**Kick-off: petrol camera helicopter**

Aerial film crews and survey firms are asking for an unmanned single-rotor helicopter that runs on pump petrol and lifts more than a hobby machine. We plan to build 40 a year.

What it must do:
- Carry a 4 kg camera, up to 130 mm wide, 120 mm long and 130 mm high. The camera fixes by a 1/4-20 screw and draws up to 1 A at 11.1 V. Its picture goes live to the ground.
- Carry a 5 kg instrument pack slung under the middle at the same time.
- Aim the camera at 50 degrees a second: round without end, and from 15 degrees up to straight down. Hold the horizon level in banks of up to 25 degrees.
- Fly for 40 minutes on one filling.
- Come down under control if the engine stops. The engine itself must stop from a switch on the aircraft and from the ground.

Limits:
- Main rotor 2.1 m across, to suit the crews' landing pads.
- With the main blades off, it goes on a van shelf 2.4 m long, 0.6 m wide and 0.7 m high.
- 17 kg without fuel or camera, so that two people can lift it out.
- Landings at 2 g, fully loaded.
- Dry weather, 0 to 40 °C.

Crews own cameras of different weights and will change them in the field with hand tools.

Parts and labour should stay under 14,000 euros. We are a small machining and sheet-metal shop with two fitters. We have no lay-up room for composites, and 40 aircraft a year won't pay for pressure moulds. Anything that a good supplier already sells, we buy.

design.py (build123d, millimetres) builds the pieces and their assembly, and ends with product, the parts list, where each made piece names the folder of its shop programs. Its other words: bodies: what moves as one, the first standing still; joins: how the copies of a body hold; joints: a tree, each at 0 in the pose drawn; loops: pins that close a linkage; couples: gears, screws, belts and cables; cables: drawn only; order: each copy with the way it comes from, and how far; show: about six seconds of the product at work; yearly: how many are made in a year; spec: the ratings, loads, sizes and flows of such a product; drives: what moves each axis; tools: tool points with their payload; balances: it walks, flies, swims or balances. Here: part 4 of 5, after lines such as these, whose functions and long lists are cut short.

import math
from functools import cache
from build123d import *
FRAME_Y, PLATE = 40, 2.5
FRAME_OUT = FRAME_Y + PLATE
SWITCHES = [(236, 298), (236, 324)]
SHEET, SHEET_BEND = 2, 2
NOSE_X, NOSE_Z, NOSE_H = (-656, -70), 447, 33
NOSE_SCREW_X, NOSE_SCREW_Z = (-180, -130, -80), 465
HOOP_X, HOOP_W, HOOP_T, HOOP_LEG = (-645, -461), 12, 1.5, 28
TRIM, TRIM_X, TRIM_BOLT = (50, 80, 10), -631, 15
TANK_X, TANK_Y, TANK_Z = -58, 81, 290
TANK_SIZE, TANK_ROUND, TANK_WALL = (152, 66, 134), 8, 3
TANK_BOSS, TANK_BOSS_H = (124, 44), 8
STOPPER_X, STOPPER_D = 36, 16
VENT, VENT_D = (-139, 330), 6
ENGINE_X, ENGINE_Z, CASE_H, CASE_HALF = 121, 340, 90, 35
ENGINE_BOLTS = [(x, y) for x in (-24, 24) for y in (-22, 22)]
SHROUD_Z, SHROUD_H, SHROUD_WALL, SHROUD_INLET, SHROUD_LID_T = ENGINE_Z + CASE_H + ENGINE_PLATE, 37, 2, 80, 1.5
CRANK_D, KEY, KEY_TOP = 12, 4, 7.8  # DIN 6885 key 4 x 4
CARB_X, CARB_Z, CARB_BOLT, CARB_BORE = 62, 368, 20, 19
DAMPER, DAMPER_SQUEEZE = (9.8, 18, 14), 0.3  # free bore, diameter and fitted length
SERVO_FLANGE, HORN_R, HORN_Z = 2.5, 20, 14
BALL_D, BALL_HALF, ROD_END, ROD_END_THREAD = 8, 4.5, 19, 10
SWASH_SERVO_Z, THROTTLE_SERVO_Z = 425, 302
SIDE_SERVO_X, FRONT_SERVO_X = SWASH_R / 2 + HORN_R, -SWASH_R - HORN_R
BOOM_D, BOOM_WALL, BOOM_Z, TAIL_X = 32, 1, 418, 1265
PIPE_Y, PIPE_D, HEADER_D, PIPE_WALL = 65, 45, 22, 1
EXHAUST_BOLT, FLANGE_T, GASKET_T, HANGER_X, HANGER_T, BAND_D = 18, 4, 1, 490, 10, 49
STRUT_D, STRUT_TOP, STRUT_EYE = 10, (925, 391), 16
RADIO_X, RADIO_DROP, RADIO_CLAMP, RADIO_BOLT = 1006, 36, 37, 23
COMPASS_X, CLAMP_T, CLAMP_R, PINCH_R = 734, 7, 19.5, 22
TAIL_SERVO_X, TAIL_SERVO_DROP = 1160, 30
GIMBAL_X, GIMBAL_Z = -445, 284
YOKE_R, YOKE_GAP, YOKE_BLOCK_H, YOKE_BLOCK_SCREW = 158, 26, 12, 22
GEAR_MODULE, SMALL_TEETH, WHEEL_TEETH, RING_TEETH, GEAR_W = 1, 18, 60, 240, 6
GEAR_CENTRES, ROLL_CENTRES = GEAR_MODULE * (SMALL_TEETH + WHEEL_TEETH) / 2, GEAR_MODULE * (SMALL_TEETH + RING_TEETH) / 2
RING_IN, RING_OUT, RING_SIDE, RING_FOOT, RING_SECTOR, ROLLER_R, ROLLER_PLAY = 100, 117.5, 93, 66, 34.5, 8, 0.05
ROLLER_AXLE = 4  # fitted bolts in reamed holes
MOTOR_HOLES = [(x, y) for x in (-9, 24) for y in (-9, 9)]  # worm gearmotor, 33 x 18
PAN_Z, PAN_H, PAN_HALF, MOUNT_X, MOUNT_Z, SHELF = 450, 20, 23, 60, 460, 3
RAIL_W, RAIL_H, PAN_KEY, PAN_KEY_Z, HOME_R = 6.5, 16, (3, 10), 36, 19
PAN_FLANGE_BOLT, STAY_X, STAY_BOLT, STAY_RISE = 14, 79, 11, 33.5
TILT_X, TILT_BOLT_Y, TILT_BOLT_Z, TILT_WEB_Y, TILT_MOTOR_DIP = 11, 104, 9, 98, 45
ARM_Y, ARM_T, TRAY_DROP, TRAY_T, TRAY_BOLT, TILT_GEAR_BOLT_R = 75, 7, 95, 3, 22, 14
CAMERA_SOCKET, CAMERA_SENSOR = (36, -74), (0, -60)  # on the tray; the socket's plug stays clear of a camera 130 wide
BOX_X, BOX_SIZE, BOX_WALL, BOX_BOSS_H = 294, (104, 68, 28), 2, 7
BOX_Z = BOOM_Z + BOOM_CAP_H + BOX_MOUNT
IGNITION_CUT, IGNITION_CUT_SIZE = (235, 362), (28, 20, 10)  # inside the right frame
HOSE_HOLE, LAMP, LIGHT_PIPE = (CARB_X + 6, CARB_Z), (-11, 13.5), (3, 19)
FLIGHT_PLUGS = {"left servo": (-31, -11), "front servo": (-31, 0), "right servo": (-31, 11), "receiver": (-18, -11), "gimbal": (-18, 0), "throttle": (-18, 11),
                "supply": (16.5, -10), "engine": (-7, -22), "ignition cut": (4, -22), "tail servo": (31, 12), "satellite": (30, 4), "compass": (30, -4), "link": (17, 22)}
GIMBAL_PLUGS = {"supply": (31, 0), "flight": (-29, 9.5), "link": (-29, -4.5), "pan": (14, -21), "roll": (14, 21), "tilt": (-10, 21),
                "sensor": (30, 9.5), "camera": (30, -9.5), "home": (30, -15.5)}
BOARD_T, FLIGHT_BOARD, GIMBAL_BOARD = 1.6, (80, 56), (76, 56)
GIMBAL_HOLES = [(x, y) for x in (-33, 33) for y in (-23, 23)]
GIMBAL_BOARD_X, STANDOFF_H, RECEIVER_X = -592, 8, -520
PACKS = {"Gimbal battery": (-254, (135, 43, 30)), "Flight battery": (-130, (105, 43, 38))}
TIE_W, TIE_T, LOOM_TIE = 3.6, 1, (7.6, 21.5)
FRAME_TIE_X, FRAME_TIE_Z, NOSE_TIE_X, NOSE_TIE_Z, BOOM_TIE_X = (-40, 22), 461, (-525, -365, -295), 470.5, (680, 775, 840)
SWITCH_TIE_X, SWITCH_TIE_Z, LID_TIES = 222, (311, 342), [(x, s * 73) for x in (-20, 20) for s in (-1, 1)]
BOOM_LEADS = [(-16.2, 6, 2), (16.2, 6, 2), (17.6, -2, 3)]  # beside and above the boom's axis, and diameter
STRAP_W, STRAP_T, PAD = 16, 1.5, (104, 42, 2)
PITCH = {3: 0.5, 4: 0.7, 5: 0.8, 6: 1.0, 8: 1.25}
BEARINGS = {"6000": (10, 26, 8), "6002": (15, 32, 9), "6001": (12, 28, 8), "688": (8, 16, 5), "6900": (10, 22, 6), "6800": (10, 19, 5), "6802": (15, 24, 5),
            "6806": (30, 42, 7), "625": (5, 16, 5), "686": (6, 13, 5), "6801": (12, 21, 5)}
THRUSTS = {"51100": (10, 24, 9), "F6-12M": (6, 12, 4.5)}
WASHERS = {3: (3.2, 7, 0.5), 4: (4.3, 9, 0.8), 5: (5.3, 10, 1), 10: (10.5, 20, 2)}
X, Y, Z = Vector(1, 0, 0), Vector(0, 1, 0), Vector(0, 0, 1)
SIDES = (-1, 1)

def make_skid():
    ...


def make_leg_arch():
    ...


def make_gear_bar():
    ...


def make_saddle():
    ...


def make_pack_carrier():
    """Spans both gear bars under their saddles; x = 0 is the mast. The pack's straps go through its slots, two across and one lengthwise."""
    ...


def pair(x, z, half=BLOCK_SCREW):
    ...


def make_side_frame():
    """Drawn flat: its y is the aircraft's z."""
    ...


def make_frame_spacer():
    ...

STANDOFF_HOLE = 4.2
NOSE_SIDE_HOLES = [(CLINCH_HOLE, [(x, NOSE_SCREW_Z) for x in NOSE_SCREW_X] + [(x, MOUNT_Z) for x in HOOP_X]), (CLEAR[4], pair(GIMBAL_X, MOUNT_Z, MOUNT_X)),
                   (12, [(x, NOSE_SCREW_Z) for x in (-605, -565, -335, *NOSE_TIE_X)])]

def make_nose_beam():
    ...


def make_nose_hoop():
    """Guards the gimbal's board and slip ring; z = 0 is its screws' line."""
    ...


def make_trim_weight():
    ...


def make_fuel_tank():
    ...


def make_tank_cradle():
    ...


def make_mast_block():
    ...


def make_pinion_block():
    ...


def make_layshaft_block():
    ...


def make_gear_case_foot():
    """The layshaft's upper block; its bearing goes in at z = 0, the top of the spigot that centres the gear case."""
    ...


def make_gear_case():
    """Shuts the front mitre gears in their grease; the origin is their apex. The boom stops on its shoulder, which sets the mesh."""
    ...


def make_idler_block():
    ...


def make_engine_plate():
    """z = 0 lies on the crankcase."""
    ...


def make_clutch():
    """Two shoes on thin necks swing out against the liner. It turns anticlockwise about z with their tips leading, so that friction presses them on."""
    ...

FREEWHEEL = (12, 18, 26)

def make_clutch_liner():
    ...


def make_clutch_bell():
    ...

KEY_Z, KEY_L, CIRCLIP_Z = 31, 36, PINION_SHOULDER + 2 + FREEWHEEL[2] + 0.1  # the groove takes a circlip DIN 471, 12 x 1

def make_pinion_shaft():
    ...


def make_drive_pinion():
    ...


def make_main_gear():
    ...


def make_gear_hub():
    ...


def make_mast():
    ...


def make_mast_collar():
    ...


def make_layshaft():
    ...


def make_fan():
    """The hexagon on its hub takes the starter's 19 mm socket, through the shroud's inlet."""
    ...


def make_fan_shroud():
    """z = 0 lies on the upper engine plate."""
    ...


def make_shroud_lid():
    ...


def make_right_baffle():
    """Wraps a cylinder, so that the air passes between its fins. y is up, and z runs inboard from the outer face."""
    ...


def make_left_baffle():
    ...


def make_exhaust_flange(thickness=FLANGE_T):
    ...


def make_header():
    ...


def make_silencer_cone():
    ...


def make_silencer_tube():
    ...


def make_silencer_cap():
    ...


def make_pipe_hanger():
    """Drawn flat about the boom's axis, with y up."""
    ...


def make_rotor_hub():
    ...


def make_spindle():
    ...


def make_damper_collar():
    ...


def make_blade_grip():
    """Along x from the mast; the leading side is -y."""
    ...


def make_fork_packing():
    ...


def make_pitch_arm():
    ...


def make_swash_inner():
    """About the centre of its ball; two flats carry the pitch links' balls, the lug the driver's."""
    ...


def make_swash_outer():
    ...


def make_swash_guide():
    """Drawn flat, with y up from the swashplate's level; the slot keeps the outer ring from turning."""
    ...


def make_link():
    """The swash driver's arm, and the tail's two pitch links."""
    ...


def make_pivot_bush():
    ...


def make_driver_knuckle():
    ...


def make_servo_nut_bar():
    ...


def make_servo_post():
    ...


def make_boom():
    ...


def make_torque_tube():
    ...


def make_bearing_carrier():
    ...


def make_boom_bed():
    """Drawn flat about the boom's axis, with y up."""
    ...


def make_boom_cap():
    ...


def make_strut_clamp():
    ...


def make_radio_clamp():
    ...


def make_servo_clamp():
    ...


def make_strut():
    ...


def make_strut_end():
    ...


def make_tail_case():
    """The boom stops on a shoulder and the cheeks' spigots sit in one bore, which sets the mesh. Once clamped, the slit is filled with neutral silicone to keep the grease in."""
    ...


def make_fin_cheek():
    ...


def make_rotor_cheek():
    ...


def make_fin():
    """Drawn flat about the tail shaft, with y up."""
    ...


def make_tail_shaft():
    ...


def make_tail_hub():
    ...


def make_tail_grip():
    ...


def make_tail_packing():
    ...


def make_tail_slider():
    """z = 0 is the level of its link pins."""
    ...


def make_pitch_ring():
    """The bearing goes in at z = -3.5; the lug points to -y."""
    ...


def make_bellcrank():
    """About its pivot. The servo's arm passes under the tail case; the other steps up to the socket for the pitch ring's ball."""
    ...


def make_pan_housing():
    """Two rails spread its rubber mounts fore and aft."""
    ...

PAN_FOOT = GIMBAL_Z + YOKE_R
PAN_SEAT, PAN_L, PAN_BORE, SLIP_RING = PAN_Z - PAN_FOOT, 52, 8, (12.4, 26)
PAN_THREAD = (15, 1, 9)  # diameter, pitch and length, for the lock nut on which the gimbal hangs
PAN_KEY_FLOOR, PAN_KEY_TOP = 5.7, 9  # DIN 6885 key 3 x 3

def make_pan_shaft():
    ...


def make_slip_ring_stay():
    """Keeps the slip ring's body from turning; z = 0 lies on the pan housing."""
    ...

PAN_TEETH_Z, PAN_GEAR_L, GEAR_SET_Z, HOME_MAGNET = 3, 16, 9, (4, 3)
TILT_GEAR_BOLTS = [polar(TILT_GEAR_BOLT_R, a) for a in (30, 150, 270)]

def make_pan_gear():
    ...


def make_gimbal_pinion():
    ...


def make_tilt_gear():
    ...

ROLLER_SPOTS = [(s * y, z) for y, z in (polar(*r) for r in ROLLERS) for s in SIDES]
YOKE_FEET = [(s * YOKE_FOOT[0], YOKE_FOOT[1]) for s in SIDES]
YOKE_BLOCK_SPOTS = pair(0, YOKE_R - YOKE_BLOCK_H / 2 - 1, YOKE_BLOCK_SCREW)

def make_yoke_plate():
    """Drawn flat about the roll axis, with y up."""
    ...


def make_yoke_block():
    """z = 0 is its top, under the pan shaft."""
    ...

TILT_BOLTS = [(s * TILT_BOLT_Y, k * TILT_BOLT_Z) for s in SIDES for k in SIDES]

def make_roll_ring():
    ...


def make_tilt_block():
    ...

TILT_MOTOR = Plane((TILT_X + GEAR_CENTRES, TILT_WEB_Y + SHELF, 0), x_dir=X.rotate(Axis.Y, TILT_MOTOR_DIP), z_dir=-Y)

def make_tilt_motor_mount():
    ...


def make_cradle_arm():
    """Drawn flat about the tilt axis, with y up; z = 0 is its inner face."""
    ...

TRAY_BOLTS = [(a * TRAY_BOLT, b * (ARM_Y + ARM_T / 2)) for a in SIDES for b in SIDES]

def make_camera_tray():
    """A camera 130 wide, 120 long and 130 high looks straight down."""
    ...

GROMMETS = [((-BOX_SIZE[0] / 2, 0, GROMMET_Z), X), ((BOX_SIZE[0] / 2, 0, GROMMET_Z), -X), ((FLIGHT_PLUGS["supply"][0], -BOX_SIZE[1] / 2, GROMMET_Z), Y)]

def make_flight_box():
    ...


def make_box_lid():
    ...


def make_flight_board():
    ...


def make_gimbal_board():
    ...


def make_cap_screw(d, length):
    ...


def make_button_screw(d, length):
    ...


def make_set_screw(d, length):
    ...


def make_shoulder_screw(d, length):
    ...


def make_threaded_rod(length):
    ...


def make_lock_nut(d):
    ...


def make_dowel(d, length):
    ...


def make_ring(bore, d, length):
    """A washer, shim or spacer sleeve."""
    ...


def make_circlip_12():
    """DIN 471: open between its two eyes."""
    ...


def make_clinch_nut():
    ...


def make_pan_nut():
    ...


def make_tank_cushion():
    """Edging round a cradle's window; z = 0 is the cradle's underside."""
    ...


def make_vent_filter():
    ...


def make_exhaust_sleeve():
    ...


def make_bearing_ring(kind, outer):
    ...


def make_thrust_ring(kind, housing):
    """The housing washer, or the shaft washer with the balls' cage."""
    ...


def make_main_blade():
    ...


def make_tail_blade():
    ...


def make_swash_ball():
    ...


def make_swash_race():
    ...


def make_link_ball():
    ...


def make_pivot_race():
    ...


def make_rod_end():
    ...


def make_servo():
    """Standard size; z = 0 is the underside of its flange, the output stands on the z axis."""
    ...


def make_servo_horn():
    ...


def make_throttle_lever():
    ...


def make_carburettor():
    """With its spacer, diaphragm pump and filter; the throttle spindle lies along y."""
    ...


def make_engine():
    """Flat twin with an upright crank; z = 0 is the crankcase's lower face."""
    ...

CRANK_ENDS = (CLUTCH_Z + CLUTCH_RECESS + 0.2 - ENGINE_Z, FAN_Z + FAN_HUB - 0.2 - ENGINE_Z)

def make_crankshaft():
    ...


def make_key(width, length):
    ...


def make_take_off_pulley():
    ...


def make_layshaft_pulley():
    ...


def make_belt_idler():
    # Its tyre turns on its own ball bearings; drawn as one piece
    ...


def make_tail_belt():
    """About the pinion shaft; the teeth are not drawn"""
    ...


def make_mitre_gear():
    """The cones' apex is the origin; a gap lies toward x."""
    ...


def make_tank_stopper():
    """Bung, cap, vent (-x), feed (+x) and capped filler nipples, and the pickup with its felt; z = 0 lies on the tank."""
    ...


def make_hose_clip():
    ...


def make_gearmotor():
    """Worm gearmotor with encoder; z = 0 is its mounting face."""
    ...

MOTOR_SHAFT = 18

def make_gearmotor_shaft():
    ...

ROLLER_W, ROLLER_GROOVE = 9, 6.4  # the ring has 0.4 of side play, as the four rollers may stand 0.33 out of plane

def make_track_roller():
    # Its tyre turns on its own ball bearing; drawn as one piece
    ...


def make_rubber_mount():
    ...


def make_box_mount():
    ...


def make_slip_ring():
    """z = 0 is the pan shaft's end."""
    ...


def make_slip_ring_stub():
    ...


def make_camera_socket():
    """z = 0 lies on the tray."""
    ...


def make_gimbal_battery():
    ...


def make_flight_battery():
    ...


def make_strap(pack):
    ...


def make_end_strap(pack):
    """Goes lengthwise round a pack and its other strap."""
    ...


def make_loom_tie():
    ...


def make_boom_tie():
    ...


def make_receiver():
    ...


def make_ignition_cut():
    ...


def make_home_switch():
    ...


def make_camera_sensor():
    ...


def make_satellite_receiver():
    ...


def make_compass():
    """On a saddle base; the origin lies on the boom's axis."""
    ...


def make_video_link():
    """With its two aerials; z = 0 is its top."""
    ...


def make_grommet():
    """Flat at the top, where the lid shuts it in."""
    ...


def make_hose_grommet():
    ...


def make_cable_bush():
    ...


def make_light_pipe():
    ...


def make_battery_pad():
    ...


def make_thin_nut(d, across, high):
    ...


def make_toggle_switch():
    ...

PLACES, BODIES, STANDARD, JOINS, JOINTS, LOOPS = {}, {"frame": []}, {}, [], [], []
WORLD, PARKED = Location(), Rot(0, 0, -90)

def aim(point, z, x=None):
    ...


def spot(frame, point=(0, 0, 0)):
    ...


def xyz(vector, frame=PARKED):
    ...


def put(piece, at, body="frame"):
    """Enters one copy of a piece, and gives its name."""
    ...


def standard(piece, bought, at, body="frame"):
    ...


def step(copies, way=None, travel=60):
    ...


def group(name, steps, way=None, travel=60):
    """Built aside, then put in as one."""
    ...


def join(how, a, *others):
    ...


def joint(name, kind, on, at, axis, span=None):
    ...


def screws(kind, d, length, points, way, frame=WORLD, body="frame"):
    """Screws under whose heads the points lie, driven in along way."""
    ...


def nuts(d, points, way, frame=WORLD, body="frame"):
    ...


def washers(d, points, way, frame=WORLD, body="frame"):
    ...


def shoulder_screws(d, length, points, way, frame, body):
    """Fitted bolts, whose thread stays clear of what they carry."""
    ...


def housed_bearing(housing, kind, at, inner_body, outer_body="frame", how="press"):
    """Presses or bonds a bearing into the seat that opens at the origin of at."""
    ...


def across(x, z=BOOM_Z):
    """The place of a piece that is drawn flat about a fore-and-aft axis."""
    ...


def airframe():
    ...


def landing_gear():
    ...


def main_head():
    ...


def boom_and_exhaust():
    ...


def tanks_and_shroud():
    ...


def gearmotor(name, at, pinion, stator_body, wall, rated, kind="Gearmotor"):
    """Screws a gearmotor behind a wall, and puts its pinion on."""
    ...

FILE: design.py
def nose():
    floor, housing_at = NOSE_Z + SHEET, Pos(GIMBAL_X, 0, PAN_Z)
    beam = put("Nose beam", Pos(0, 0, NOSE_Z))
    standoffs = [standard("Standoff", f"STANDOFF M3x{STANDOFF_H}", Pos(GIMBAL_BOARD_X + x, y, NOSE_Z)) for x, y in GIMBAL_HOLES]
    steps = [step(beam), step(standoffs, -Z, 10)]
    join("press", beam, *standoffs)
    for s in SIDES:
        clinches = [standard("Clinch nut", "CLINCH M4", aim((x, s * (FRAME_Y - SHEET), z), -s * Y)) for x, z in NOSE_SIDE_HOLES[0][1]]
        join("press", beam, *clinches)
        steps.append(step(clinches, -s * Y, 5))
    trim_bolts = pair(TRIM_X, 0, TRIM_BOLT)
    clinches = [standard("Clinch nut", "CLINCH M4", Pos(x, y, floor)) for x, y in trim_bolts]
    join("press", beam, *clinches)
    steps += [step(clinches, Z, 5), step(put("Trim weight", Pos(TRIM_X, 0, NOSE_Z - TRIM[2])), -Z, 10), screws("Cap", 4, 14, [(x, y, NOSE_Z - TRIM[2]) for x, y in trim_bolts], Z)]
    housing, half_tooth = put("Pan housing", housing_at), Rot(0, 0, 180 / SMALL_TEETH)
    pressed, inner = zip(*[housed_bearing(housing, "6802", housing_at * aim((0, 0, z), way), "pan") for z, way in ((0, Z), (PAN_H, -Z))])
    join("press", "Pan shaft-1", *inner)
    home = put("Home switch", housing_at * Pos(0, -HOME_R, PAN_H))
    join("glue", home, housing)
    pan = [step(housing), pressed[0], step(put("Pan spacer", housing_at * Pos(0, 0, BEARINGS["6802"][2]), "pan"), Z, 20), pressed[1], step(home, Z, 5),
           *gearmotor("pan", housing_at * Pos(GEAR_CENTRES, 0, PAN_H - SHELF), housing_at * Pos(GEAR_CENTRES, 0, PAN_H + PAN_TEETH_Z) * half_tooth, "frame", SHELF, 2.4),
           *[step([put("Rubber mount", aim((x, s * PAN_HALF, z), s * Y)) for x, z in NOSE_SIDE_HOLES[1][1]], s * Y, 10) for s in SIDES]]
    board, receiver = Pos(GIMBAL_BOARD_X, 0, NOSE_Z + STANDOFF_H), put("Receiver", Pos(RECEIVER_X, 0, floor))
    join("glue", receiver, beam)  # foam tape
    steps += [*group("pan housing", pan, Z, 45), *[screws("Button", 4, 6, [(x, s * FRAME_Y, z) for x, z in NOSE_SIDE_HOLES[1][1]], -s * Y) for s in SIDES],
              step(put("Gimbal board", board), Z, 30), screws("Cap", 3, 8, [(x, y, BOARD_T) for x, y in GIMBAL_HOLES], -Z, board), step(receiver, Z, 35)]
    for x in HOOP_X:
        steps += [step(put("Nose hoop", Pos(x, 0, MOUNT_Z)), Z, 30), *[screws("Button", 4, 8, [(x, s * (FRAME_Y + HOOP_T), MOUNT_Z)], -s * Y) for s in SIDES]]
    for pack, (x, _) in PACKS.items():
        pad, battery, strap = put("Battery pad", Pos(x, 0, floor)), put(pack, Pos(x, 0, floor + PAD[2])), put(f"{pack} strap", Pos(x, 0, floor))
        end_strap = put(f"{pack} end strap", Pos(x, 0, floor) * Rot(0, 0, 90))
        join("glue", pad, beam)
        join("tie", battery, strap, end_strap)
        join("tie", strap, beam, end_strap)
        steps += [step(pad, Z, 35), step(battery, Z, 35), *[{"put": [copy], "in_place": "threaded"} for copy in (strap, end_strap)]]
    return [*group("nose", steps, -X, 130), *[screws("Cap", 4, 8, [(x, s * FRAME_OUT, NOSE_SCREW_Z) for x in NOSE_SCREW_X], -s * Y) for s in SIDES]]


def gimbal():
    centre, half = Pos(GIMBAL_X, 0, GIMBAL_Z), YOKE_GAP / 2
    tilt, outside = centre * Pos(TILT_X, 0, 0), half + PLATE
    joint("pan", "hinge", "frame", (GIMBAL_X, 0, PAN_Z), Z)
    joint("roll", "hinge", "pan", centre.position, X, [-30, 30])
    joint("tilt", "hinge", "roll", tilt.position, Y, [-90, 20])

    ring = [step(put("Roll ring", across(GIMBAL_X, GIMBAL_Z), "roll")), step([put("Tilt block", centre * Rot(180, 0, 0), "roll"), put("Tilt motor mount", centre, "roll")], X, 10),
            screws("Cap", 3, 12, [(-GEAR_W / 2, y, z) for y, z in TILT_BOLTS], X, centre, "roll")]
    tilt_drive = gearmotor("tilt", centre * Location(TILT_MOTOR), tilt * aim((GEAR_CENTRES, TILT_WEB_Y + SHELF - MOTOR_SHAFT, 0), Y, -X) * Rot(0, 0, 180 / SMALL_TEETH), "roll", SHELF, 2.4)
    sleeves = lambda x: [put("Roller sleeve", centre * aim((x, y, z), X), "pan") for y, z in ROLLER_SPOTS]
    axles, feet = ([(outside, y, z) for y, z in spots] for spots in (ROLLER_SPOTS, YOKE_FEET))
    top = Pos(GIMBAL_X, 0, PAN_FOOT)
    shaft = put("Pan shaft", top, "pan")
    yoke_block, bush = put("Yoke block", top, "pan"), put("Cable bush", top * Pos(0, 0, -YOKE_BLOCK_H), "pan")
    join("press", bush, yoke_block)
    yoke = [step(put("Yoke plate", across(GIMBAL_X + half, GIMBAL_Z), "pan")),
            *gearmotor("roll", centre * aim((outside, 0, ROLL_CENTRES), -X, Y), centre * aim((outside - MOTOR_SHAFT, 0, ROLL_CENTRES), X, Y), "pan", PLATE, 3, "Roll gearmotor"),
            shoulder_screws(ROLLER_AXLE, 30, axles, -X, centre, "pan"), screws("Button", 4, 40, feet, -X, centre, "pan"),
            step(sleeves(ROLLER_W / 2) + [put("Yoke sleeve", centre * aim((-half, y, z), X), "pan") for y, z in YOKE_FEET], -X, 45),
            *group("roll ring", ring + [step([put("Track roller", centre * aim((0, y, z), X), "pan") for y, z in ROLLER_SPOTS[:2]], Z, 40),
                                        step([put("Track roller", centre * aim((0, y, z), X), "pan") for y, z in ROLLER_SPOTS[2:]], -Z, 40)], -X, 150), step(sleeves(-half), -X, 25),
            *group("pan shaft", [step(shaft), step(yoke_block, -Z, 10), step(bush, -Z, 14), screws("Cap", 4, 12, [(0, s * PAN_FLANGE_BOLT, 5 - YOKE_BLOCK_H) for s in SIDES], Z, top, "pan")], Z, 20),
            step(put("Yoke plate", across(GIMBAL_X - outside, GIMBAL_Z), "pan"), -X, 15), nuts(4, [(-x, y, z) for x, y, z in feet], -X, centre, "pan"),
            washers(3, [(-x, y, z) for x, y, z in axles], -X, centre, "pan"), nuts(3, [(-x - WASHERS[3][2], y, z) for x, y, z in axles], -X, centre, "pan"),
            *[screws("Button", 4, 10, [(s * outside, y, z) for y, z in YOKE_BLOCK_SPOTS], -s * X, centre, "pan") for s in SIDES]]

    underside = tilt * Pos(0, 0, -TRAY_DROP - TRAY_T)
    tray, sensor = put("Camera tray", underside, "tilt"), put("Camera sensor", underside * aim(CAMERA_SENSOR, -Z, X), "tilt")
    join("glue", sensor, tray)
    cradle, pins = [step(tray), step(sensor, -Z, 5), step(put("Camera socket", underside * Pos(*CAMERA_SOCKET, TRAY_T), "tilt"), Z, 15),
                    step(put("Socket nut", underside * aim(CAMERA_SOCKET, -Z, X), "tilt"), -Z, 12)], []
    for s in SIDES:
        at = tilt * aim((0, s * ARM_Y, 0), s * Y, -s * X)
        arm = put("Cradle arm", at, "tilt")
        build = [step(arm), housed_bearing(arm, "625", at, "roll", "tilt")[0]]
        if s > 0:
            build += [step(put("Tilt gear", at * Pos(0, 0, ARM_T), "tilt"), Y, 10), screws("Button", 3, 12, [(x, y, ARM_T + GEAR_W + 1) for x, y in TILT_GEAR_BOLTS], -Z, at, "tilt")]
        cradle += group(f"cradle arm {len(cradle)}", build + [step(put("Tilt sleeve", at * Pos(0, 0, 5), "roll"), s * Y, 15)], Z, 10)
        pins.append(screws("Cap", 5, 25, [(0, 0, 0)], Z, at, "roll"))
    cradle.append(screws("Cap", 3, 10, [(x, y, -TRAY_DROP - TRAY_T) for x, y in TRAY_BOLTS], Z, tilt, "tilt"))
    hub, end = Pos(GIMBAL_X, 0, PAN_Z + PAN_H), top * Pos(0, 0, PAN_L)
    gear, magnet = put("Pan gear", hub, "pan"), standard("Home magnet", "MAGNET 4x3", hub * Pos(0, -HOME_R, PAN_TEETH_Z), "pan")
    capsule, stub, stay = put("Slip ring", end), put("Slip ring stub", end, "pan"), put("Slip ring stay", hub)
    join("glue", magnet, gear)
    join("glue", stub, shaft)
    join("glue", capsule, stay)
    return [*group("yoke", yoke + tilt_drive + group("cradle", cradle, -X, 90) + pins, -Z, 55), step(put("Pan key", top * Pos(PAN_KEY_FLOOR, 0, PAN_KEY_Z), "pan"), X, 5),
            *group("pan gear", [step(gear), step(magnet, -Z, 5)], Z, 26), step(put("Pan nut", hub * Pos(0, 0, PAN_GEAR_L), "pan"), Z, 10), step([capsule, stub], Z, 8),
            step(stay, Z, 20), screws("Button", 3, 5, [(STAY_X, s * STAY_BOLT, HOOP_T) for s in SIDES], -Z, hub)]


def cable_ties():
    ties = []
    for holder, y, z, places in (("Side frame-2", -FRAME_Y - LOOM_TIE[0] / 2, FRAME_TIE_Z, FRAME_TIE_X), ("Side frame-1", FRAME_Y + LOOM_TIE[0] / 2, FRAME_TIE_Z, FRAME_TIE_X),
                                 *[("Nose beam-1", s * (FRAME_Y - LOOM_TIE[0] / 2), NOSE_TIE_Z, NOSE_TIE_X) for s in SIDES], ("Boom-1", 0, BOOM_Z, BOOM_TIE_X)):
        row = [put("Loom tie" if y else "Boom tie", Pos(x, y, z)) for x in places]
        join("tie", holder, *row)
        ties += row
    for holder, places in (("Side frame-2", [aim((SWITCH_TIE_X, LOOM_TIE[0] / 2 - FRAME_OUT, z), -X, Z) for z in SWITCH_TIE_Z]),
                           ("Shroud lid-1", [aim((ENGINE_X + x, y - LOOM_TIE[1] / 2, SHROUD_Z + SHROUD_H + LOOM_TIE[0] / 2), Y, X) for x, y in LID_TIES])):
        row = [put("Loom tie", at) for at in places]
        join("tie", holder, *row)
        ties += row
    return {"put": ties, "in_place": "tied"}


ORDER = [*airframe(), *landing_gear(), *nose(), *tanks_and_shroud(), *boom_and_exhaust()]
HEAD, BLADES = main_head()
ORDER += [*HEAD, *gimbal(), cable_ties(), *BLADES]


def copies(piece, shape):
    return [at * shape for at in PLACES[piece]]


if __name__ == "__main__":
    assembly = Compound(children=[
        *copies("Gear bar", make_gear_bar()),  # Gear bar
        *copies("Boom bed", make_boom_bed()),  # Boom bed
        *copies("Swash guide", make_swash_guide()),  # Swash guide
        *copies("Frame spacer", make_frame_spacer()),  # Frame spacer
        *copies("Tail belt", make_tail_belt()),  # Tail belt
        *copies("Side frame", make_side_frame()),  # Side frame
        *copies("Vent filter", make_vent_filter()),  # Vent filter
        *copies("Ignition cut", make_ignition_cut()),  # Ignition cut
        *copies("Servo nut bar", make_servo_nut_bar()),  # Servo nut bar
        *copies("Servo", make_servo()),  # Servo
        *copies("Servo horn", make_servo_horn()),  # Servo horn
        *copies("Rod end", make_rod_end()),  # Rod end
        *copies("Link ball", make_link_ball()),  # Link ball
        *copies("Mast", make_mast()),  # Mast
        *copies("Gear hub", make_gear_hub()),  # Gear hub
        *copies("Mast block", make_mast_block()),  # Mast block
        *copies("Main gear", make_main_gear()),  # Main gear
        *copies("Mast collar", make_mast_collar()),  # Mast collar
        *copies("Pinion shaft", make_pinion_shaft()),  # Pinion shaft
        *copies("Pinion block", make_pinion_block()),  # Pinion block
        *copies("Clutch bell", make_clutch_bell()),  # Clutch bell
        *copies("Clutch liner", make_clutch_liner()),  # Clutch liner
        *copies("Freewheel", make_ring(*FREEWHEEL)),  # Freewheel
        *copies("Shaft key", make_key(KEY, KEY_L)),  # Shaft key
        *copies("Drive pinion", make_drive_pinion()),  # Drive pinion
        *copies("Take off pulley", make_take_off_pulley()),  # Take off pulley
        *copies("Wide washer", make_ring(6.4, 18, 1.6)),  # Wide washer
        *copies("Circlip 12", make_circlip_12()),  # Circlip 12
        *copies("Engine", make_engine()),  # Engine
        *copies("Crankshaft", make_crankshaft()),  # Crankshaft
        *copies("Engine plate", make_engine_plate()),  # Engine plate
        *copies("Clutch", make_clutch()),  # Clutch
        *copies("Fan", make_fan()),  # Fan
        *copies("Carburettor", make_carburettor()),  # Carburettor
        *copies("Throttle lever", make_throttle_lever()),  # Throttle lever
        *copies("Layshaft", make_layshaft()),  # Layshaft
        *copies("Layshaft block", make_layshaft_block()),  # Layshaft block
        *copies("Gear case foot", make_gear_case_foot()),  # Gear case foot
        *copies("Gear case", make_gear_case()),  # Gear case
        *copies("Idler block", make_idler_block()),  # Idler block
        *copies("Belt idler", make_belt_idler()),  # Belt idler
        *copies("Layshaft pulley", make_layshaft_pulley()),  # Layshaft pulley
        *copies("Shim 8", make_ring(8.05, 10.5, 1)),  # Shim 8
        *copies("Mitre gear", make_mitre_gear()),  # Mitre gear
        *copies("Servo post", make_servo_post()),  # Servo post
        *copies("Toggle switch", make_toggle_switch()),  # Toggle switch
        *copies("Switch nut", make_thin_nut(6, 10, 3.2)),  # Switch nut
        *copies("Hose grommet", make_hose_grommet()),  # Hose grommet
        *copies("Leg arch", make_leg_arch()),  # Leg arch
        *copies("Skid", make_skid()),  # Skid
        *copies("Saddle", make_saddle()),  # Saddle
        *copies("Pack carrier", make_pack_carrier()),  # Pack carrier
        *copies("Nose beam", make_nose_beam()),  # Nose beam
        *copies("Trim weight", make_trim_weight()),  # Trim weight
        *copies("Pan housing", make_pan_housing()),  # Pan housing
        *copies("Home switch", make_home_switch()),  # Home switch
        *copies("Pan spacer", make_ring(15.05, 18, PAN_H - 2 * BEARINGS["6802"][2])),  # Pan spacer
        *copies("Gearmotor", make_gearmotor()),  # Gearmotor
        *copies("Gearmotor shaft", make_gearmotor_shaft()),  # Gearmotor shaft
        *copies("Gimbal pinion", make_gimbal_pinion()),  # Gimbal pinion
        *copies("Rubber mount", make_rubber_mount()),  # Rubber mount
        *copies("Receiver", make_receiver()),  # Receiver
        *copies("Gimbal board", make_gimbal_board()),  # Gimbal board
        *copies("Nose hoop", make_nose_hoop()),  # Nose hoop
        *copies("Battery pad", make_battery_pad()),  # Battery pad
        *copies("Gimbal battery", make_gimbal_battery()),  # Gimbal battery
        *copies("Gimbal battery strap", make_strap("Gimbal battery")),  # Gimbal battery strap
        *copies("Gimbal battery end strap", make_end_strap("Gimbal battery")),  # Gimbal battery end strap
        *copies("Flight battery", make_flight_battery()),  # Flight battery
        *copies("Flight battery strap", make_strap("Flight battery")),  # Flight battery strap
        *copies("Flight battery end strap", make_end_strap("Flight battery")),  # Flight battery end strap
        *copies("Fan shroud", make_fan_shroud()),  # Fan shroud
        *copies("Shroud lid", make_shroud_lid()),  # Shroud lid
        *copies("Left baffle", make_left_baffle()),  # Left baffle
        *copies("Right baffle", make_right_baffle()),  # Right baffle
        *copies("Fuel tank", make_fuel_tank()),  # Fuel tank
        *copies("Tank stopper", make_tank_stopper()),  # Tank stopper
        *copies("Tank cradle", make_tank_cradle()),  # Tank cradle
        *copies("Tank cushion", make_tank_cushion()),  # Tank cushion
        *copies("Boom", make_boom()),  # Boom
        *copies("Bearing carrier", make_bearing_carrier()),  # Bearing carrier
        *copies("Torque tube", make_torque_tube()),  # Torque tube
        *copies("Strut clamp", make_strut_clamp()),  # Strut clamp
        *copies("Radio clamp", make_radio_clamp()),  # Radio clamp
        *copies("Servo clamp", make_servo_clamp()),  # Servo clamp
        *copies("Compass", make_compass()),  # Compass
        *copies("Tail case", make_tail_case()),  # Tail case
        *copies("Fin cheek", make_fin_cheek()),  # Fin cheek
        *copies("Rotor cheek", make_rotor_cheek()),  # Rotor cheek
        *copies("Tail shaft", make_tail_shaft()),  # Tail shaft
        *copies("Fin", make_fin()),  # Fin
        *copies("Tail slider", make_tail_slider()),  # Tail slider
        *copies("Pitch ring", make_pitch_ring()),  # Pitch ring
        *copies("Tail hub", make_tail_hub()),  # Tail hub
        *copies("Tail grip", make_tail_grip()),  # Tail grip
        *copies("Thrust F6-12M housing washer", make_thrust_ring("F6-12M", housing=True)),  # Thrust F6-12M housing washer
        *copies("Thrust F6-12M shaft washer", make_thrust_ring("F6-12M", housing=False)),  # Thrust F6-12M shaft washer
        *copies("Shim 6", make_ring(6.05, 8, 0.5)),  # Shim 6
        *copies("Link", make_link()),  # Link
        *copies("Pivot bush", make_pivot_bush()),  # Pivot bush
        *copies("Tail blade", make_tail_blade()),  # Tail blade
        *copies("Tail packing", make_tail_packing()),  # Tail packing
        *copies("Tail hub washer", make_ring(3.2, 8, 1)),  # Tail hub washer
        *copies("Bellcrank", make_bellcrank()),  # Bellcrank
        *copies("Pivot race", make_pivot_race()),  # Pivot race
        *copies("Pivot ball", make_link_ball()),  # Pivot ball
        *copies("Tail servo", make_servo()),  # Tail servo
        *copies("Tail servo horn", make_servo_horn()),  # Tail servo horn
        *copies("Video link", make_video_link()),  # Video link
        *copies("Boom cap", make_boom_cap()),  # Boom cap
        *copies("Pipe hanger", make_pipe_hanger()),  # Pipe hanger
        *copies("Box mount", make_box_mount()),  # Box mount
        *copies("Flight box", make_flight_box()),  # Flight box
        *copies("Satellite receiver", make_satellite_receiver()),  # Satellite receiver
        *copies("Grommet", make_grommet()),  # Grommet
        *copies("Box lid", make_box_lid()),  # Box lid
        *copies("Light pipe", make_light_pipe()),  # Light pipe
        *copies("Flight board", make_flight_board()),  # Flight board
        *copies("Exhaust flange", make_exhaust_flange()),  # Exhaust flange
        *copies("Header", make_header()),  # Header
        *copies("Silencer cone", make_silencer_cone()),  # Silencer cone
        *copies("Silencer tube", make_silencer_tube()),  # Silencer tube
        *copies("Silencer cap", make_silencer_cap()),  # Silencer cap
        *copies("Exhaust sleeve", make_exhaust_sleeve()),  # Exhaust sleeve
        *copies("Hose clip", make_hose_clip()),  # Hose clip
        *copies("Exhaust gasket", make_exhaust_flange(GASKET_T)),  # Exhaust gasket
        *copies("Silencer band", make_ring(PIPE_D, BAND_D, HANGER_T)),  # Silencer band
        *copies("Strut", make_strut()),  # Strut
        *copies("Strut end", make_strut_end()),  # Strut end
        *copies("Swash inner", make_swash_inner()),  # Swash inner
        *copies("Swash outer", make_swash_outer()),  # Swash outer
        *copies("Swash race", make_swash_race()),  # Swash race
        *copies("Swash ball", make_swash_ball()),  # Swash ball
        *copies("Rotor hub", make_rotor_hub()),  # Rotor hub
        *copies("Damper", make_ring(*DAMPER[:2], DAMPER[2] + DAMPER_SQUEEZE)),  # Damper
        *copies("Spindle", make_spindle()),  # Spindle
        *copies("Blade grip", make_blade_grip()),  # Blade grip
        *copies("Thrust 51100 housing washer", make_thrust_ring("51100", housing=True)),  # Thrust 51100 housing washer
        *copies("Thrust 51100 shaft washer", make_thrust_ring("51100", housing=False)),  # Thrust 51100 shaft washer
        *copies("Shim 10", make_ring(10.05, 13.5, 1)),  # Shim 10
        *copies("Pitch arm", make_pitch_arm()),  # Pitch arm
        *copies("Damper collar", make_damper_collar()),  # Damper collar
        *copies("Spindle washer", make_ring(6.1, 13.5, 3)),  # Spindle washer
        *copies("Main blade", make_main_blade()),  # Main blade
        *copies("Fork packing", make_fork_packing()),  # Fork packing
        *copies("Driver knuckle", make_driver_knuckle()),  # Driver knuckle
        *copies("Roll ring", make_roll_ring()),  # Roll ring
        *copies("Tilt block", make_tilt_block()),  # Tilt block
        *copies("Tilt motor mount", make_tilt_motor_mount()),  # Tilt motor mount
        *copies("Pan shaft", make_pan_shaft()),  # Pan shaft
        *copies("Slip ring", make_slip_ring()),  # Slip ring
        *copies("Yoke block", make_yoke_block()),  # Yoke block
        *copies("Cable bush", make_cable_bush()),  # Cable bush
        *copies("Yoke plate", make_yoke_plate()),  # Yoke plate
        *copies("Roll gearmotor", make_gearmotor()),  # Roll gearmotor
        *copies("Roll gearmotor shaft", make_gearmotor_shaft()),  # Roll gearmotor shaft
        *copies("Roller sleeve", make_ring(4.2, 7, (YOKE_GAP - ROLLER_W) / 2)),  # Roller sleeve
        *copies("Yoke sleeve", make_ring(4.2, 8, YOKE_GAP)),  # Yoke sleeve
        *copies("Track roller", make_track_roller()),  # Track roller
        *copies("Camera tray", make_camera_tray()),  # Camera tray
        *copies("Camera sensor", make_camera_sensor()),  # Camera sensor
        *copies("Camera socket", make_camera_socket()),  # Camera socket
        *copies("Socket nut", make_thin_nut(8, 13, 4)),  # Socket nut
        *copies("Cradle arm", make_cradle_arm()),  # Cradle arm
        *copies("Tilt sleeve", make_ring(5.1, 8, RING_SIDE - ARM_Y - 5)),  # Tilt sleeve
        *copies("Tilt gear", make_tilt_gear()),  # Tilt gear
        *copies("Slip ring stub", make_slip_ring_stub()),  # Slip ring stub
        *copies("Slip ring stay", make_slip_ring_stay()),  # Slip ring stay
        *copies("Pan gear", make_pan_gear()),  # Pan gear
        *copies("Home magnet", make_dowel(*HOME_MAGNET)),  # Home magnet
        *copies("Pan key", make_key(*PAN_KEY)),  # Pan key

        *copies("Pan nut", make_pan_nut()),  # Pan nut
        *copies("Loom tie", make_loom_tie()),  # Loom tie
        *copies("Boom tie", make_boom_tie()),  # Boom tie
        *copies("Bearing 6000 inner", make_bearing_ring("6000", outer=False)),  # Bearing 6000 inner
        *copies("Bearing 6000 outer", make_bearing_ring("6000", outer=True)),  # Bearing 6000 outer
        *copies("Bearing 6001 inner", make_bearing_ring("6001", outer=False)),  # Bearing 6001 inner
        *copies("Bearing 6001 outer", make_bearing_ring("6001", outer=True)),  # Bearing 6001 outer
        *copies("Bearing 6002 inner", make_bearing_ring("6002", outer=False)),  # Bearing 6002 inner
        *copies("Bearing 6002 outer", make_bearing_ring("6002", outer=True)),  # Bearing 6002 outer
        *copies("Bearing 625 inner", make_bearing_ring("625", outer=False)),  # Bearing 625 inner
        *copies("Bearing 625 outer", make_bearing_ring("625", outer=True)),  # Bearing 625 outer
        *copies("Bearing 6800 inner", make_bearing_ring("6800", outer=False)),  # Bearing 6800 inner
        *copies("Bearing 6800 outer", make_bearing_ring("6800", outer=True)),  # Bearing 6800 outer
        *copies("Bearing 6801 inner", make_bearing_ring("6801", outer=False)),  # Bearing 6801 inner
        *copies("Bearing 6801 outer", make_bearing_ring("6801", outer=True)),  # Bearing 6801 outer
        *copies("Bearing 6802 inner", make_bearing_ring("6802", outer=False)),  # Bearing 6802 inner
        *copies("Bearing 6802 outer", make_bearing_ring("6802", outer=True)),  # Bearing 6802 outer
        *copies("Bearing 6806 inner", make_bearing_ring("6806", outer=False)),  # Bearing 6806 inner
        *copies("Bearing 6806 outer", make_bearing_ring("6806", outer=True)),  # Bearing 6806 outer
        *copies("Bearing 686 inner", make_bearing_ring("686", outer=False)),  # Bearing 686 inner
        *copies("Bearing 686 outer", make_bearing_ring("686", outer=True)),  # Bearing 686 outer
        *copies("Bearing 688 inner", make_bearing_ring("688", outer=False)),  # Bearing 688 inner
        *copies("Bearing 688 outer", make_bearing_ring("688", outer=True)),  # Bearing 688 outer
        *copies("Bearing 6900 inner", make_bearing_ring("6900", outer=False)),  # Bearing 6900 inner
        *copies("Bearing 6900 outer", make_bearing_ring("6900", outer=True)),  # Bearing 6900 outer
        *copies("Button screw M3x12", make_button_screw(3, 12)),  # Button screw M3x12
        *copies("Button screw M3x5", make_button_screw(3, 5)),  # Button screw M3x5
        *copies("Button screw M3x8", make_button_screw(3, 8)),  # Button screw M3x8
        *copies("Button screw M4x10", make_button_screw(4, 10)),  # Button screw M4x10
        *copies("Button screw M4x40", make_button_screw(4, 40)),  # Button screw M4x40
        *copies("Button screw M4x6", make_button_screw(4, 6)),  # Button screw M4x6
        *copies("Button screw M4x8", make_button_screw(4, 8)),  # Button screw M4x8
        *copies("Button screw M5x16", make_button_screw(5, 16)),  # Button screw M5x16
        *copies("Button screw M6x12", make_button_screw(6, 12)),  # Button screw M6x12
        *copies("Cap screw M3x10", make_cap_screw(3, 10)),  # Cap screw M3x10
        *copies("Cap screw M3x12", make_cap_screw(3, 12)),  # Cap screw M3x12
        *copies("Cap screw M3x14", make_cap_screw(3, 14)),  # Cap screw M3x14
        *copies("Cap screw M3x16", make_cap_screw(3, 16)),  # Cap screw M3x16
        *copies("Cap screw M3x30", make_cap_screw(3, 30)),  # Cap screw M3x30
        *copies("Cap screw M3x8", make_cap_screw(3, 8)),  # Cap screw M3x8
        *copies("Cap screw M4x10", make_cap_screw(4, 10)),  # Cap screw M4x10
        *copies("Cap screw M4x12", make_cap_screw(4, 12)),  # Cap screw M4x12
        *copies("Cap screw M4x14", make_cap_screw(4, 14)),  # Cap screw M4x14
        *copies("Cap screw M4x16", make_cap_screw(4, 16)),  # Cap screw M4x16
        *copies("Cap screw M4x30", make_cap_screw(4, 30)),  # Cap screw M4x30
        *copies("Cap screw M4x8", make_cap_screw(4, 8)),  # Cap screw M4x8
        *copies("Cap screw M5x12", make_cap_screw(5, 12)),  # Cap screw M5x12
        *copies("Cap screw M5x16", make_cap_screw(5, 16)),  # Cap screw M5x16
        *copies("Cap screw M5x20", make_cap_screw(5, 20)),  # Cap screw M5x20
        *copies("Cap screw M5x25", make_cap_screw(5, 25)),  # Cap screw M5x25
        *copies("Cap screw M5x35", make_cap_screw(5, 35)),  # Cap screw M5x35
        *copies("Cap screw M6x16", make_cap_screw(6, 16)),  # Cap screw M6x16
        *copies("Clinch nut", make_clinch_nut()),  # Clinch nut
        *copies("Dowel 3x30", make_dowel(3, 30)),  # Dowel 3x30
        *copies("Dowel 5x26", make_dowel(5, 26)),  # Dowel 5x26
        *copies("Lock nut M3", make_lock_nut(3)),  # Lock nut M3
        *copies("Lock nut M4", make_lock_nut(4)),  # Lock nut M4
        *copies("Lock nut M5", make_lock_nut(5)),  # Lock nut M5
        *copies("Lock nut M8", make_lock_nut(8)),  # Lock nut M8
        *copies("Rod M3x30", make_threaded_rod(30)),  # Rod M3x30
        *copies("Rod M3x45", make_threaded_rod(45)),  # Rod M3x45
        *copies("Rod M3x60", make_threaded_rod(60)),  # Rod M3x60
        *copies("Rod M3x70", make_threaded_rod(70)),  # Rod M3x70
        *copies("Set screw M3x4", make_set_screw(3, 4)),  # Set screw M3x4
        *copies("Set screw M4x4", make_set_screw(4, 4)),  # Set screw M4x4
        *copies("Set screw M4x6", make_set_screw(4, 6)),  # Set screw M4x6
        *copies("Shoulder screw 10x35", make_shoulder_screw(10, 35)),  # Shoulder screw 10x35
        *copies("Shoulder screw 4x16", make_shoulder_screw(4, 16)),  # Shoulder screw 4x16
        *copies("Shoulder screw 4x30", make_shoulder_screw(4, 30)),  # Shoulder screw 4x30
        *copies("Standoff", make_ring(3, STANDOFF_HOLE, STANDOFF_H)),  # Standoff
        *copies("Washer M3", make_ring(*WASHERS[3])),  # Washer M3
        *copies("Washer M4", make_ring(*WASHERS[4])),  # Washer M4
        *copies("Washer M5", make_ring(*WASHERS[5])),  # Washer M5
        *copies("Washer M10", make_ring(*WASHERS[10])),  # Washer M10
    ])


def cable(d, finish, *route):
    """A lead through points (x, y, z), or (body, x, y, z) where the frame doesn't carry them."""
    bodies, points = zip(*[(p[0], Vector(p[1:])) if len(p) == 4 else ("frame", Vector(p)) for p in route])
    legs = [(b - a).normalized() for a, b in zip(points, points[1:])]
    ways = [(a + b).normalized() for a, b in zip([legs[0], *legs], [*legs, legs[-1]])]
    return {"d": d, "finish": finish, "through": [[body, xyz(p), xyz(way)] for body, p, way in zip(bodies, points, ways)]}


def from_box(plug, grommet, across_by=0, up=0):
    """From a plug of the flight board out through one of the box's grommets; the supply's plug lies flat, and points at its grommet."""
    (x, y), (point, way), floor = FLIGHT_PLUGS[plug], GROMMETS[grommet], Vector(BOX_X, 0, BOX_Z)
    hole, pad = Vector(point) + Z.cross(way) * across_by + Z * up, Vector(x, y, BOX_BOSS_H + BOARD_T)
    rise = [pad + way * 5, pad + Z * 3, hole + way * 9 - Z] if plug == "supply" else [pad, pad + Z * 12, hole + way * 9 + Z * 3]
    return [tuple(floor + p) for p in (*rise, hole + way * 4, hole - way * 6)]


def from_nose(plug):
    x, y = GIMBAL_PLUGS[plug]
    return [(GIMBAL_BOARD_X + x, y, NOSE_Z + STANDOFF_H + BOARD_T + z) for z in (0, 16)]


def over_shroud(y):
    """Forward over the shroud's lid, through its ties and clear of its inlet."""
    return [(208, 0.5 * y, 477), (180, 0.8 * y, 482), (152, y, 481), (92, y, 481)]


def down_frame(x, low):
    """Down the left frame's rear window, through its ties."""
    return [(x, -37.5, 400), (x, -38, 355), (x, -38, low)]


def down_yoke(x, y):
    """From the slip ring's stub, through the pan shaft and out under the yoke's block."""
    s = math.copysign(1, y)
    return [("pan", GIMBAL_X + a, b, z) for a, b, z in ((x, y, PAN_FOOT + PAN_L - 6), (x, y, 434), (1.5 * x, 2 * y, 427), (4.5 * x, s * 12, 425), (4.5 * x, s * 45, 422))]


def on_cradle(*points):
    return [("tilt", GIMBAL_X + TILT_X + x, y, GIMBAL_Z + z) for x, y, z in points]


def past_mast(s, z):
    """Forward along the frame's top edge, through its ties."""
    return [(x, s * 44, z) for x in (46, 36, -30, -47)]


def along_nose(s, z, end=-535):
    """Over the frame's edge, and forward inside the nose beam's wall, through its ties."""
    return [(-66, s * 45, z - 3), (-90, s * 39, z + 1), *[(x, s * 35.2, z) for x in (-130, -150, end + 14, end)]]


def along_boom(lead, start, end):
    """From a point beside the boom's clamps, round the hanger and through the boom's ties."""
    y, z, _ = BOOM_LEADS[lead]
    return [(375, math.copysign(27, y), start), (HANGER_X, math.copysign(30.5, y), BOOM_Z + z + 6), (600, y * 1.15, BOOM_Z + z), *[(x, y, BOOM_Z + z) for x in (640, 660, end - 15, end)]]


# Rail 7.4 V, 10 A: flight battery, with its own protection > power switch (both poles side by side, in the plus core) > flight board > five servos (2 A each at most) and receiver; 5 V and 3.3 V regulators on the board feed the controller, inertial sensor,
#   satellite receiver, compass, the engine's speed sensor and the ignition cut.
# Rail 11.1 V, 5 A: gimbal battery > gimbal board > three H-bridges (1 A each) > pan motor, and through the slip ring the roll and tilt motors, each with its encoder in the same lead; video link 0.6 A, and camera 1 A, each behind a fuse.
# The slip ring's 24 ways: roll 6, tilt 6, the tray's inertial sensor 4, the camera's socket 5 (supply, shutter, video and its screen), 3 spare. The video goes on to the link in its supply lead.
# At power-up the tray's sensor gives roll and tilt against gravity, and pan turns to its home switch; the sensor then closes all three loops, below the rubber mounts and all play.
# Stop: the kill switch, or the ignition cut on a radio command, earths the magneto; an optocoupler keeps its pulses off the flight board. The power switch cuts the servos and takes the gimbal's enable line away.
LEAD_WIRE, POWER_WIRE, FUEL_HOSE = "black rubber", "red rubber", "#c8b93c rubber"
SWITCH_TAGS = [[(x + s * 3, 18 - FRAME_OUT, z) for s in SIDES] for x, z in SWITCHES]
TANK_TOP = TANK_Z + TANK_SIZE[2] + TANK_BOSS_H + 14
SLIP_RING_TOP = PAN_FOOT + PAN_L + SLIP_RING[1]
CABLES = [
    cable(4, POWER_WIRE, (-77.5, -13, 474), (-64, -18, 478), (-56, -36, 479), *past_mast(-1, 479.5)[::-1], (66, -62, 482), *over_shroud(-79)[:1:-1], (182, -62, 481), (203, -39, 452), (209, -36, 428),
          *down_frame(209.3, 304), (214, -30, 292), (225, -25, 290), SWITCH_TAGS[0][0]),
    cable(4, POWER_WIRE, *from_box("supply", 2, 0, -1.7), (296, -54, 457), (240, -44, 449), (216, -35, 434), *down_frame(213.6, 300), (217, -34, 286), (232, -26, 283), SWITCH_TAGS[0][1]),
    cable(2, LEAD_WIRE, *from_box("engine", 2, 0, 2.2), (298, -56, 464), (235, -44, 456), (198, -20, 430), (175, -12, 400), (ENGINE_X + CASE_HALF, -12, 395)),
    cable(2, LEAD_WIRE, *from_box("ignition cut", 0), (212, 10, 452), (203, 24, 425), (203, 33, 385), (209, 35, 369), (IGNITION_CUT[0] - IGNITION_CUT_SIZE[0] / 2, 35, IGNITION_CUT[1] + 4)),
    cable(2, LEAD_WIRE, (IGNITION_CUT[0] - IGNITION_CUT_SIZE[0] / 2, 35, IGNITION_CUT[1] - 4), (205, 32, 357), (175, 16, 359), (ENGINE_X + CASE_HALF, 12, 360)),
    *[cable(2, LEAD_WIRE, (ENGINE_X + CASE_HALF, y, 360), (180, y - 10, 364), (x - 4, -34, 362), (x, -38, 350), (x, -38, 336), (x + 8, -28, 329), (tag[0] - 6, -22, tag[2] + 3), tag)
      for x, y, tag in zip((202.5, 205), (-10, -4), SWITCH_TAGS[1])],
    *[cable(2, LEAD_WIRE, *from_box(plug, 0, s * 2.6), *over_shroud(s * 67), (70, s * 66, 481), (56, s * 64, 470), (56, s * 60, 440), (57, s * 60, 415), (SIDE_SERVO_X + 10, s * 60, 404))
      for s, plug in zip(SIDES, ("left servo", "right servo"))],
    cable(2, LEAD_WIRE, *from_box("throttle", 0, 1.3, 2.3), *over_shroud(70), (72, 69, 480), (CARB_X, 66, 466), (CARB_X, 60, 420), (CARB_X, 60, 350), (CARB_X, 60, THROTTLE_SERVO_Z + 30)),
    cable(2, LEAD_WIRE, *from_box("front servo", 0, -1.3, -2.3), *over_shroud(-70), (60, -54, 481), *past_mast(-1, 472)[:2], (-10, -44, 472), (-24, -38, 473), (-30, -26, 466), (-32, -24, 430), (-36, -28, 406), (FRONT_SERVO_X + 10, -30, 404)),
    cable(2, LEAD_WIRE, *from_box("receiver", 0, -1.3, 2.3), *over_shroud(-73), (62, -57, 481), *past_mast(-1, 475.5), *along_nose(-1, 483), (-546, -24, 483), (-536, -8, 478), (RECEIVER_X - 10, -6, NOSE_Z + SHEET + 14)),
    cable(2, LEAD_WIRE, *from_box("gimbal", 0, 1.3, -2.3), *over_shroud(73), (62, 57, 481), *past_mast(1, 475.5), *along_nose(1, 483), (-590, 24, 486), (-612, 12, 484), *from_nose("flight")[::-1]),
    cable(2, LEAD_WIRE, *from_box("satellite", 1, 0, -2.3), (375, 0, 448), (HANGER_X - 89, 0, 444)),
    cable(2, LEAD_WIRE, *from_box("compass", 1, 0, 2.3), (390, 0, 458), (520, 0, 451), (580, 0, 438), (620, 0, 436.5), (690, 0, 436.5), (COMPASS_X - 26, 0, 438)),
    cable(2, LEAD_WIRE, *from_box("tail servo", 1, -2.3), *along_boom(1, 452, 880), (STRUT_TOP[0], 22, 424), (1080, 21, 420), (1100, 8, 392), (1108, -20, 388), (TAIL_SERVO_X - 30, -20, 388)),
    cable(2, LEAD_WIRE, *from_box("link", 1, 2.3), *along_boom(0, 452, 860), (900, -20, 395), (925, -15, 370), (RADIO_X - 45, -15, 368)),
    cable(3, POWER_WIRE, *from_nose("link"), (-605, 6, 490), (-570, 28, 490), *along_nose(1, 486.5)[::-1], *past_mast(1, 479.5)[::-1], (66, 62, 482), *over_shroud(78)[:0:-1], (212, 48, 470), (250, 42, 450), (340, 40, 440),
          *along_boom(2, 434, 860), (900, 20, 392), (925, 15, 370), (RADIO_X - 45, 15, 368)),
    cable(4, POWER_WIRE, *from_nose("supply"), (-556, -18, 488), *[(x, -35.2, 489.3) for x in (-538, -515, -385, -365)], (-346, -28, 484), (-336, -17, 474), (-321.5, -14, 472)),
    cable(3, LEAD_WIRE, *from_nose("pan"), (-566, -31, 483), *[(x, -35.2, 485.6) for x in (-540, -515, -385, -365)], (-345, -30, 470), (-333, -20, 459), (-328, -8, 456), (GIMBAL_X + GEAR_CENTRES + 70, -3, 455.5)),
    cable(1.6, LEAD_WIRE, *from_nose("home"), (-545, -20, 480), (-505, -20, 475), (-480, -HOME_R, 471.2), (GIMBAL_X - 6, -HOME_R, PAN_Z + PAN_H + 1.2)),
    *[cable(2, LEAD_WIRE, *from_nose(plug), (-530, 4 * y, 498), (-480, 1.2 * y, SLIP_RING_TOP - 3), (GIMBAL_X - 5.4, y, SLIP_RING_TOP - 2))
      for y, plug in ((-3, "camera"), (-1, "sensor"), (1, "tilt"), (3, "roll"))],
    *[cable(2, LEAD_WIRE, *down_yoke(x, -1.5), *[("pan", GIMBAL_X + a + x, y, z) for a, y, z in ((4, -80, 425), (20, -122, 408), (50, -150, 360), (85, -150, 290))], *on_cradle(*way))
      for x, way in ((-1.5, [(20, -88, -60), (4, -88, -92), (0, -80, -101), (CAMERA_SENSOR[0], CAMERA_SENSOR[1] - 9, -TRAY_DROP - TRAY_T - 3)]),
                     (1.5, [(26, -88, -60), (34, -90, -100), (36, -82, -117), (*CAMERA_SOCKET, -TRAY_DROP - 12)]))],
    cable(2, LEAD_WIRE, *down_yoke(1.5, 1.5), *[("pan", GIMBAL_X + x, y, z) for x, y, z in ((8, 68, 440), (22, 82, 438), (27, 82, 418), (27, 70, 413))]),
    cable(2, LEAD_WIRE, *down_yoke(-1.5, 1.5), *[("pan", GIMBAL_X + x, y, z) for x, y, z in ((0, 80, 425), (20, 122, 408), (50, 150, 360), (100, 165, 280))],
          *[("roll", *spot(Pos(GIMBAL_X, 0, GIMBAL_Z) * Location(TILT_MOTOR), (x, y, z))) for x, y, z in ((95, 0, -35), (82, 0, -13), (70, 0, -11.5))]),
    # The right tank's pickup feeds the left tank's vent, and the left tank's pickup the carburettor; the right tank breathes through a filter on the frame.
    cable(5, FUEL_HOSE, *[(TANK_X + STOPPER_X + 6, TANK_Y, TANK_TOP + z) for z in (0, 14)], (-34, 72, 486), (-58, 44, 497), (-64, 0, 498), (-56, -50, 494), *[(TANK_X + STOPPER_X - 6, -TANK_Y, TANK_TOP + z) for z in (14, 0)]),
    cable(5, FUEL_HOSE, *[(TANK_X + STOPPER_X - 6, TANK_Y, TANK_TOP + z) for z in (0, 8)], (-52, 83, 464), (-120, 84, 452), (-146, 84, 420), (-146, 84, 350), (VENT[0] - 2, 72, VENT[1] + 2), (VENT[0], FRAME_OUT + 14, VENT[1])),
    cable(5, FUEL_HOSE, *[(TANK_X + STOPPER_X + 6, -TANK_Y, TANK_TOP + z) for z in (0, 10)], (15, -81, 466), (50, -80, 420), (HOSE_HOLE[0], -68, 374), *[(HOSE_HOLE[0], y, CARB_Z) for y in (-52, -41, -25)]),
]

ALU, ALU_HARD, ALU_SHEET, STAINLESS, ACETAL = "aluminium 6061-T6", "aluminium 7075-T6", "aluminium 5052-H32", "stainless steel 304", "acetal (POM)"
BLACK = "black anodised"
MADE = [
    ("alloy steel 42CrMo4", "chrome", ["Skid", "Leg arch"]),
    (STAINLESS, "stainless steel", ["Exhaust flange", "Header", "Torque tube"]),
    (ALU, BLACK, ["Gear bar", "Saddle", "Side frame", "Frame spacer", "Mast block", "Pinion block", "Layshaft block", "Engine plate", "Gear hub", "Mast collar", "Pipe hanger",
                  "Pitch arm", "Swash inner", "Swash outer", "Swash guide", "Link", "Driver knuckle", "Servo nut bar", "Servo post", "Boom", "Boom bed", "Boom cap", "Strut clamp", "Radio clamp",
                  "Servo clamp", "Strut", "Strut end", "Tail case", "Fin cheek", "Rotor cheek", "Fin", "Pitch ring", "Bellcrank", "Pan housing", "Pan shaft", "Pan gear", "Yoke plate", "Yoke block",
                  "Roll ring", "Tilt gear", "Tilt block", "Tilt motor mount", "Cradle arm", "Gear case foot", "Gear case", "Idler block", "Fan shroud", "Fork packing", "Tail packing"]),
    (ALU_HARD, BLACK, ["Rotor hub", "Blade grip", "Tail grip"]),
    (ALU_SHEET, BLACK, ["Pack carrier", "Nose beam", "Nose hoop", "Tank cradle", "Slip ring stay", "Shroud lid", "Left baffle", "Right baffle"]),
    (ALU, "aluminium", ["Clutch bell", "Fan", "Silencer cone", "Silencer tube", "Silencer cap", "Bearing carrier", "Flight box", "Box lid"]),
    (ALU, "#b5b184 anodised", ["Camera tray"]),
    ("hardened shaft steel", "steel", ["Mast", "Layshaft"]),
    ("alloy steel 42CrMo4", "steel", ["Spindle"]),
    ("mild steel S235", "blackened steel", ["Trim weight"]),
    ("case-hardening steel 16MnCr5", "steel", ["Pinion shaft"]),
    ("alloy steel 42CrMo4", "blackened steel", ["Tail shaft", "Tail hub", "Clutch", "Drive pinion"]),
    ("brass C360", "brass", ["Damper collar", "Pivot bush", "Gimbal pinion", "Tail slider"]),
    ("phenolic laminate", "brown plastic", ["Clutch liner"]),
    (ACETAL, "black plastic", ["Main gear"]),
    ("HDPE", "#d9d9d2 plastic", ["Fuel tank"]),
    ("FR4", "green", ["Flight board", "Gimbal board"]),
]


def thread(d, start, way, length, male=False, pitch=None):
    return {"male": male, "d": d, "pitch": pitch or PITCH[d], "from": xyz(start, WORLD), "to": xyz(Vector(start) + way * length, WORLD)}


def bought(name, material, finish, grams=None, threads=None):
    return {"bought": name, "material": material, "finish": finish, **({"grams": grams} if grams else {}), **({"threads": threads} if threads else {})}


ENGINE = "two-stroke petrol engine, 80 cc flat twin, 6 kW at 8700 rpm, with magneto and speed sensor"
CARBURETTOR = "diaphragm carburettor 19 mm with choke, spacer, gaskets and air filter"
SERVO = "digital servo, standard size, 7.4 V 2 A, 2.5 N m at stall, 0.12 s for 60 degrees, with aluminium horn"
TAIL_SERVO = "digital tail servo, standard size, 7.4 V 2 A, 1.5 N m at stall, 0.06 s for 60 degrees, with aluminium horn"
ROLL_GEARMOTOR = "DC worm gear motor 12 V 1 A, 0.25 N m at 150 rpm, with Hall encoder"
GEARMOTOR = "DC worm gear motor 12 V 1 A, 0.8 N m at 37 rpm, with Hall encoder"
BALL_LINK, SWASH_BEARING, SLIP = "ball link M3", "polymer spherical bearing EGLM-15, 15 x 26 x 12, bore E10 for a sliding shaft", "capsule slip ring 12.4 mm, 24 ways, 2 A"
HORN_THREAD = [thread(3, (HORN_R, 0, HORN_Z), Z, 3)]
MOTOR_THREADS = [thread(3, (x, y, 0), -Z, 7) for x, y in MOTOR_HOLES]
BOUGHT = {
    "Engine": bought(ENGINE, "aluminium A380", "dark grey paint", 3150, [
        *[thread(5, (x, y, z), way, 13) for z, way in ((0, Z), (CASE_H, -Z)) for x, y in ENGINE_BOLTS],
        *[thread(5, (CASE_HALF, s * PIPE_Y, CASE_H / 2 + k * EXHAUST_BOLT), -X, 12) for s in SIDES for k in SIDES],
        *[thread(5, (-CASE_HALF, 0, CARB_Z - ENGINE_Z + s * CARB_BOLT), X, 12) for s in SIDES]]),
    "Crankshaft": bought(ENGINE, "steel", "steel", 290, [thread(6, (0, 0, z), way, 14) for z, way in zip(CRANK_ENDS, (Z, -Z))]),
    "Carburettor": bought(CARBURETTOR, "aluminium A380", "aluminium", 150),
    "Throttle lever": bought(CARBURETTOR, "steel", "zinc steel", 10, HORN_THREAD),
    "Servo": bought(SERVO, "PA6-GF30", "black plastic", 62),
    "Servo horn": bought(SERVO, ALU, BLACK, 4, HORN_THREAD),
    "Tail servo": bought(TAIL_SERVO, "PA6-GF30", "black plastic", 62),
    "Tail servo horn": bought(TAIL_SERVO, ALU, BLACK, 4, HORN_THREAD),
    "Roll gearmotor": bought(ROLL_GEARMOTOR, "zinc", "dark grey paint", 150, MOTOR_THREADS),
    "Roll gearmotor shaft": bought(ROLL_GEARMOTOR, "steel", "steel", 6),
    "Gearmotor": bought(GEARMOTOR, "zinc", "dark grey paint", 150, MOTOR_THREADS),
    "Gearmotor shaft": bought(GEARMOTOR, "steel", "steel", 6),
    "Rod end": bought(BALL_LINK, "PA6-GF30", "black plastic", threads=[thread(3, (ROD_END, 0, 0), -X, ROD_END_THREAD)]),
    "Link ball": bought(BALL_LINK, "steel", "steel"),
    **{name: bought("spherical plain bearing 3 x 11 x 9", "steel", "steel") for name in ("Pivot race", "Pivot ball")},
    "Swash race": bought(SWASH_BEARING, "PA6-GF30", "black plastic"),
    "Swash ball": bought(SWASH_BEARING, "PA6-GF30", "black plastic"),
    "Bearing 6806 inner": bought("ball bearing 6806, 30 x 42 x 7", "steel", "steel", 9),
    "Bearing 6806 outer": bought("ball bearing 6806, 30 x 42 x 7", "steel", "steel", 17),
    **{f"Thrust {kind} {ring} washer": bought(f"thrust ball bearing {kind}", "steel", "steel") for kind in THRUSTS for ring in ("housing", "shaft")},
    "Freewheel": bought("drawn cup roller clutch with bearings HFL1226", "steel", "steel", 18),
    "Circlip 12": {**bought("circlip DIN 471, 12 x 1", "spring steel", "blackened steel"), "flexible": True},
    "Dowel 5x26": bought("hardened dowel pin ISO 8734, 5 x 26", "steel", "steel"),
    "Shaft key": bought("parallel key DIN 6885 A 4 x 4 x 36", "steel", "steel"),
    "Pan key": bought("parallel key DIN 6885 A 3 x 3 x 10", "steel", "steel"),
    "Pan nut": bought("self-locking shaft nut M15 x 1", "steel", "zinc steel", threads=[thread(PAN_THREAD[0], (0, 0, 0), Z, 6, pitch=PAN_THREAD[1])]),
    "Pan spacer": bought("spacer sleeve 15 x 18 x 10", "steel", "steel"),
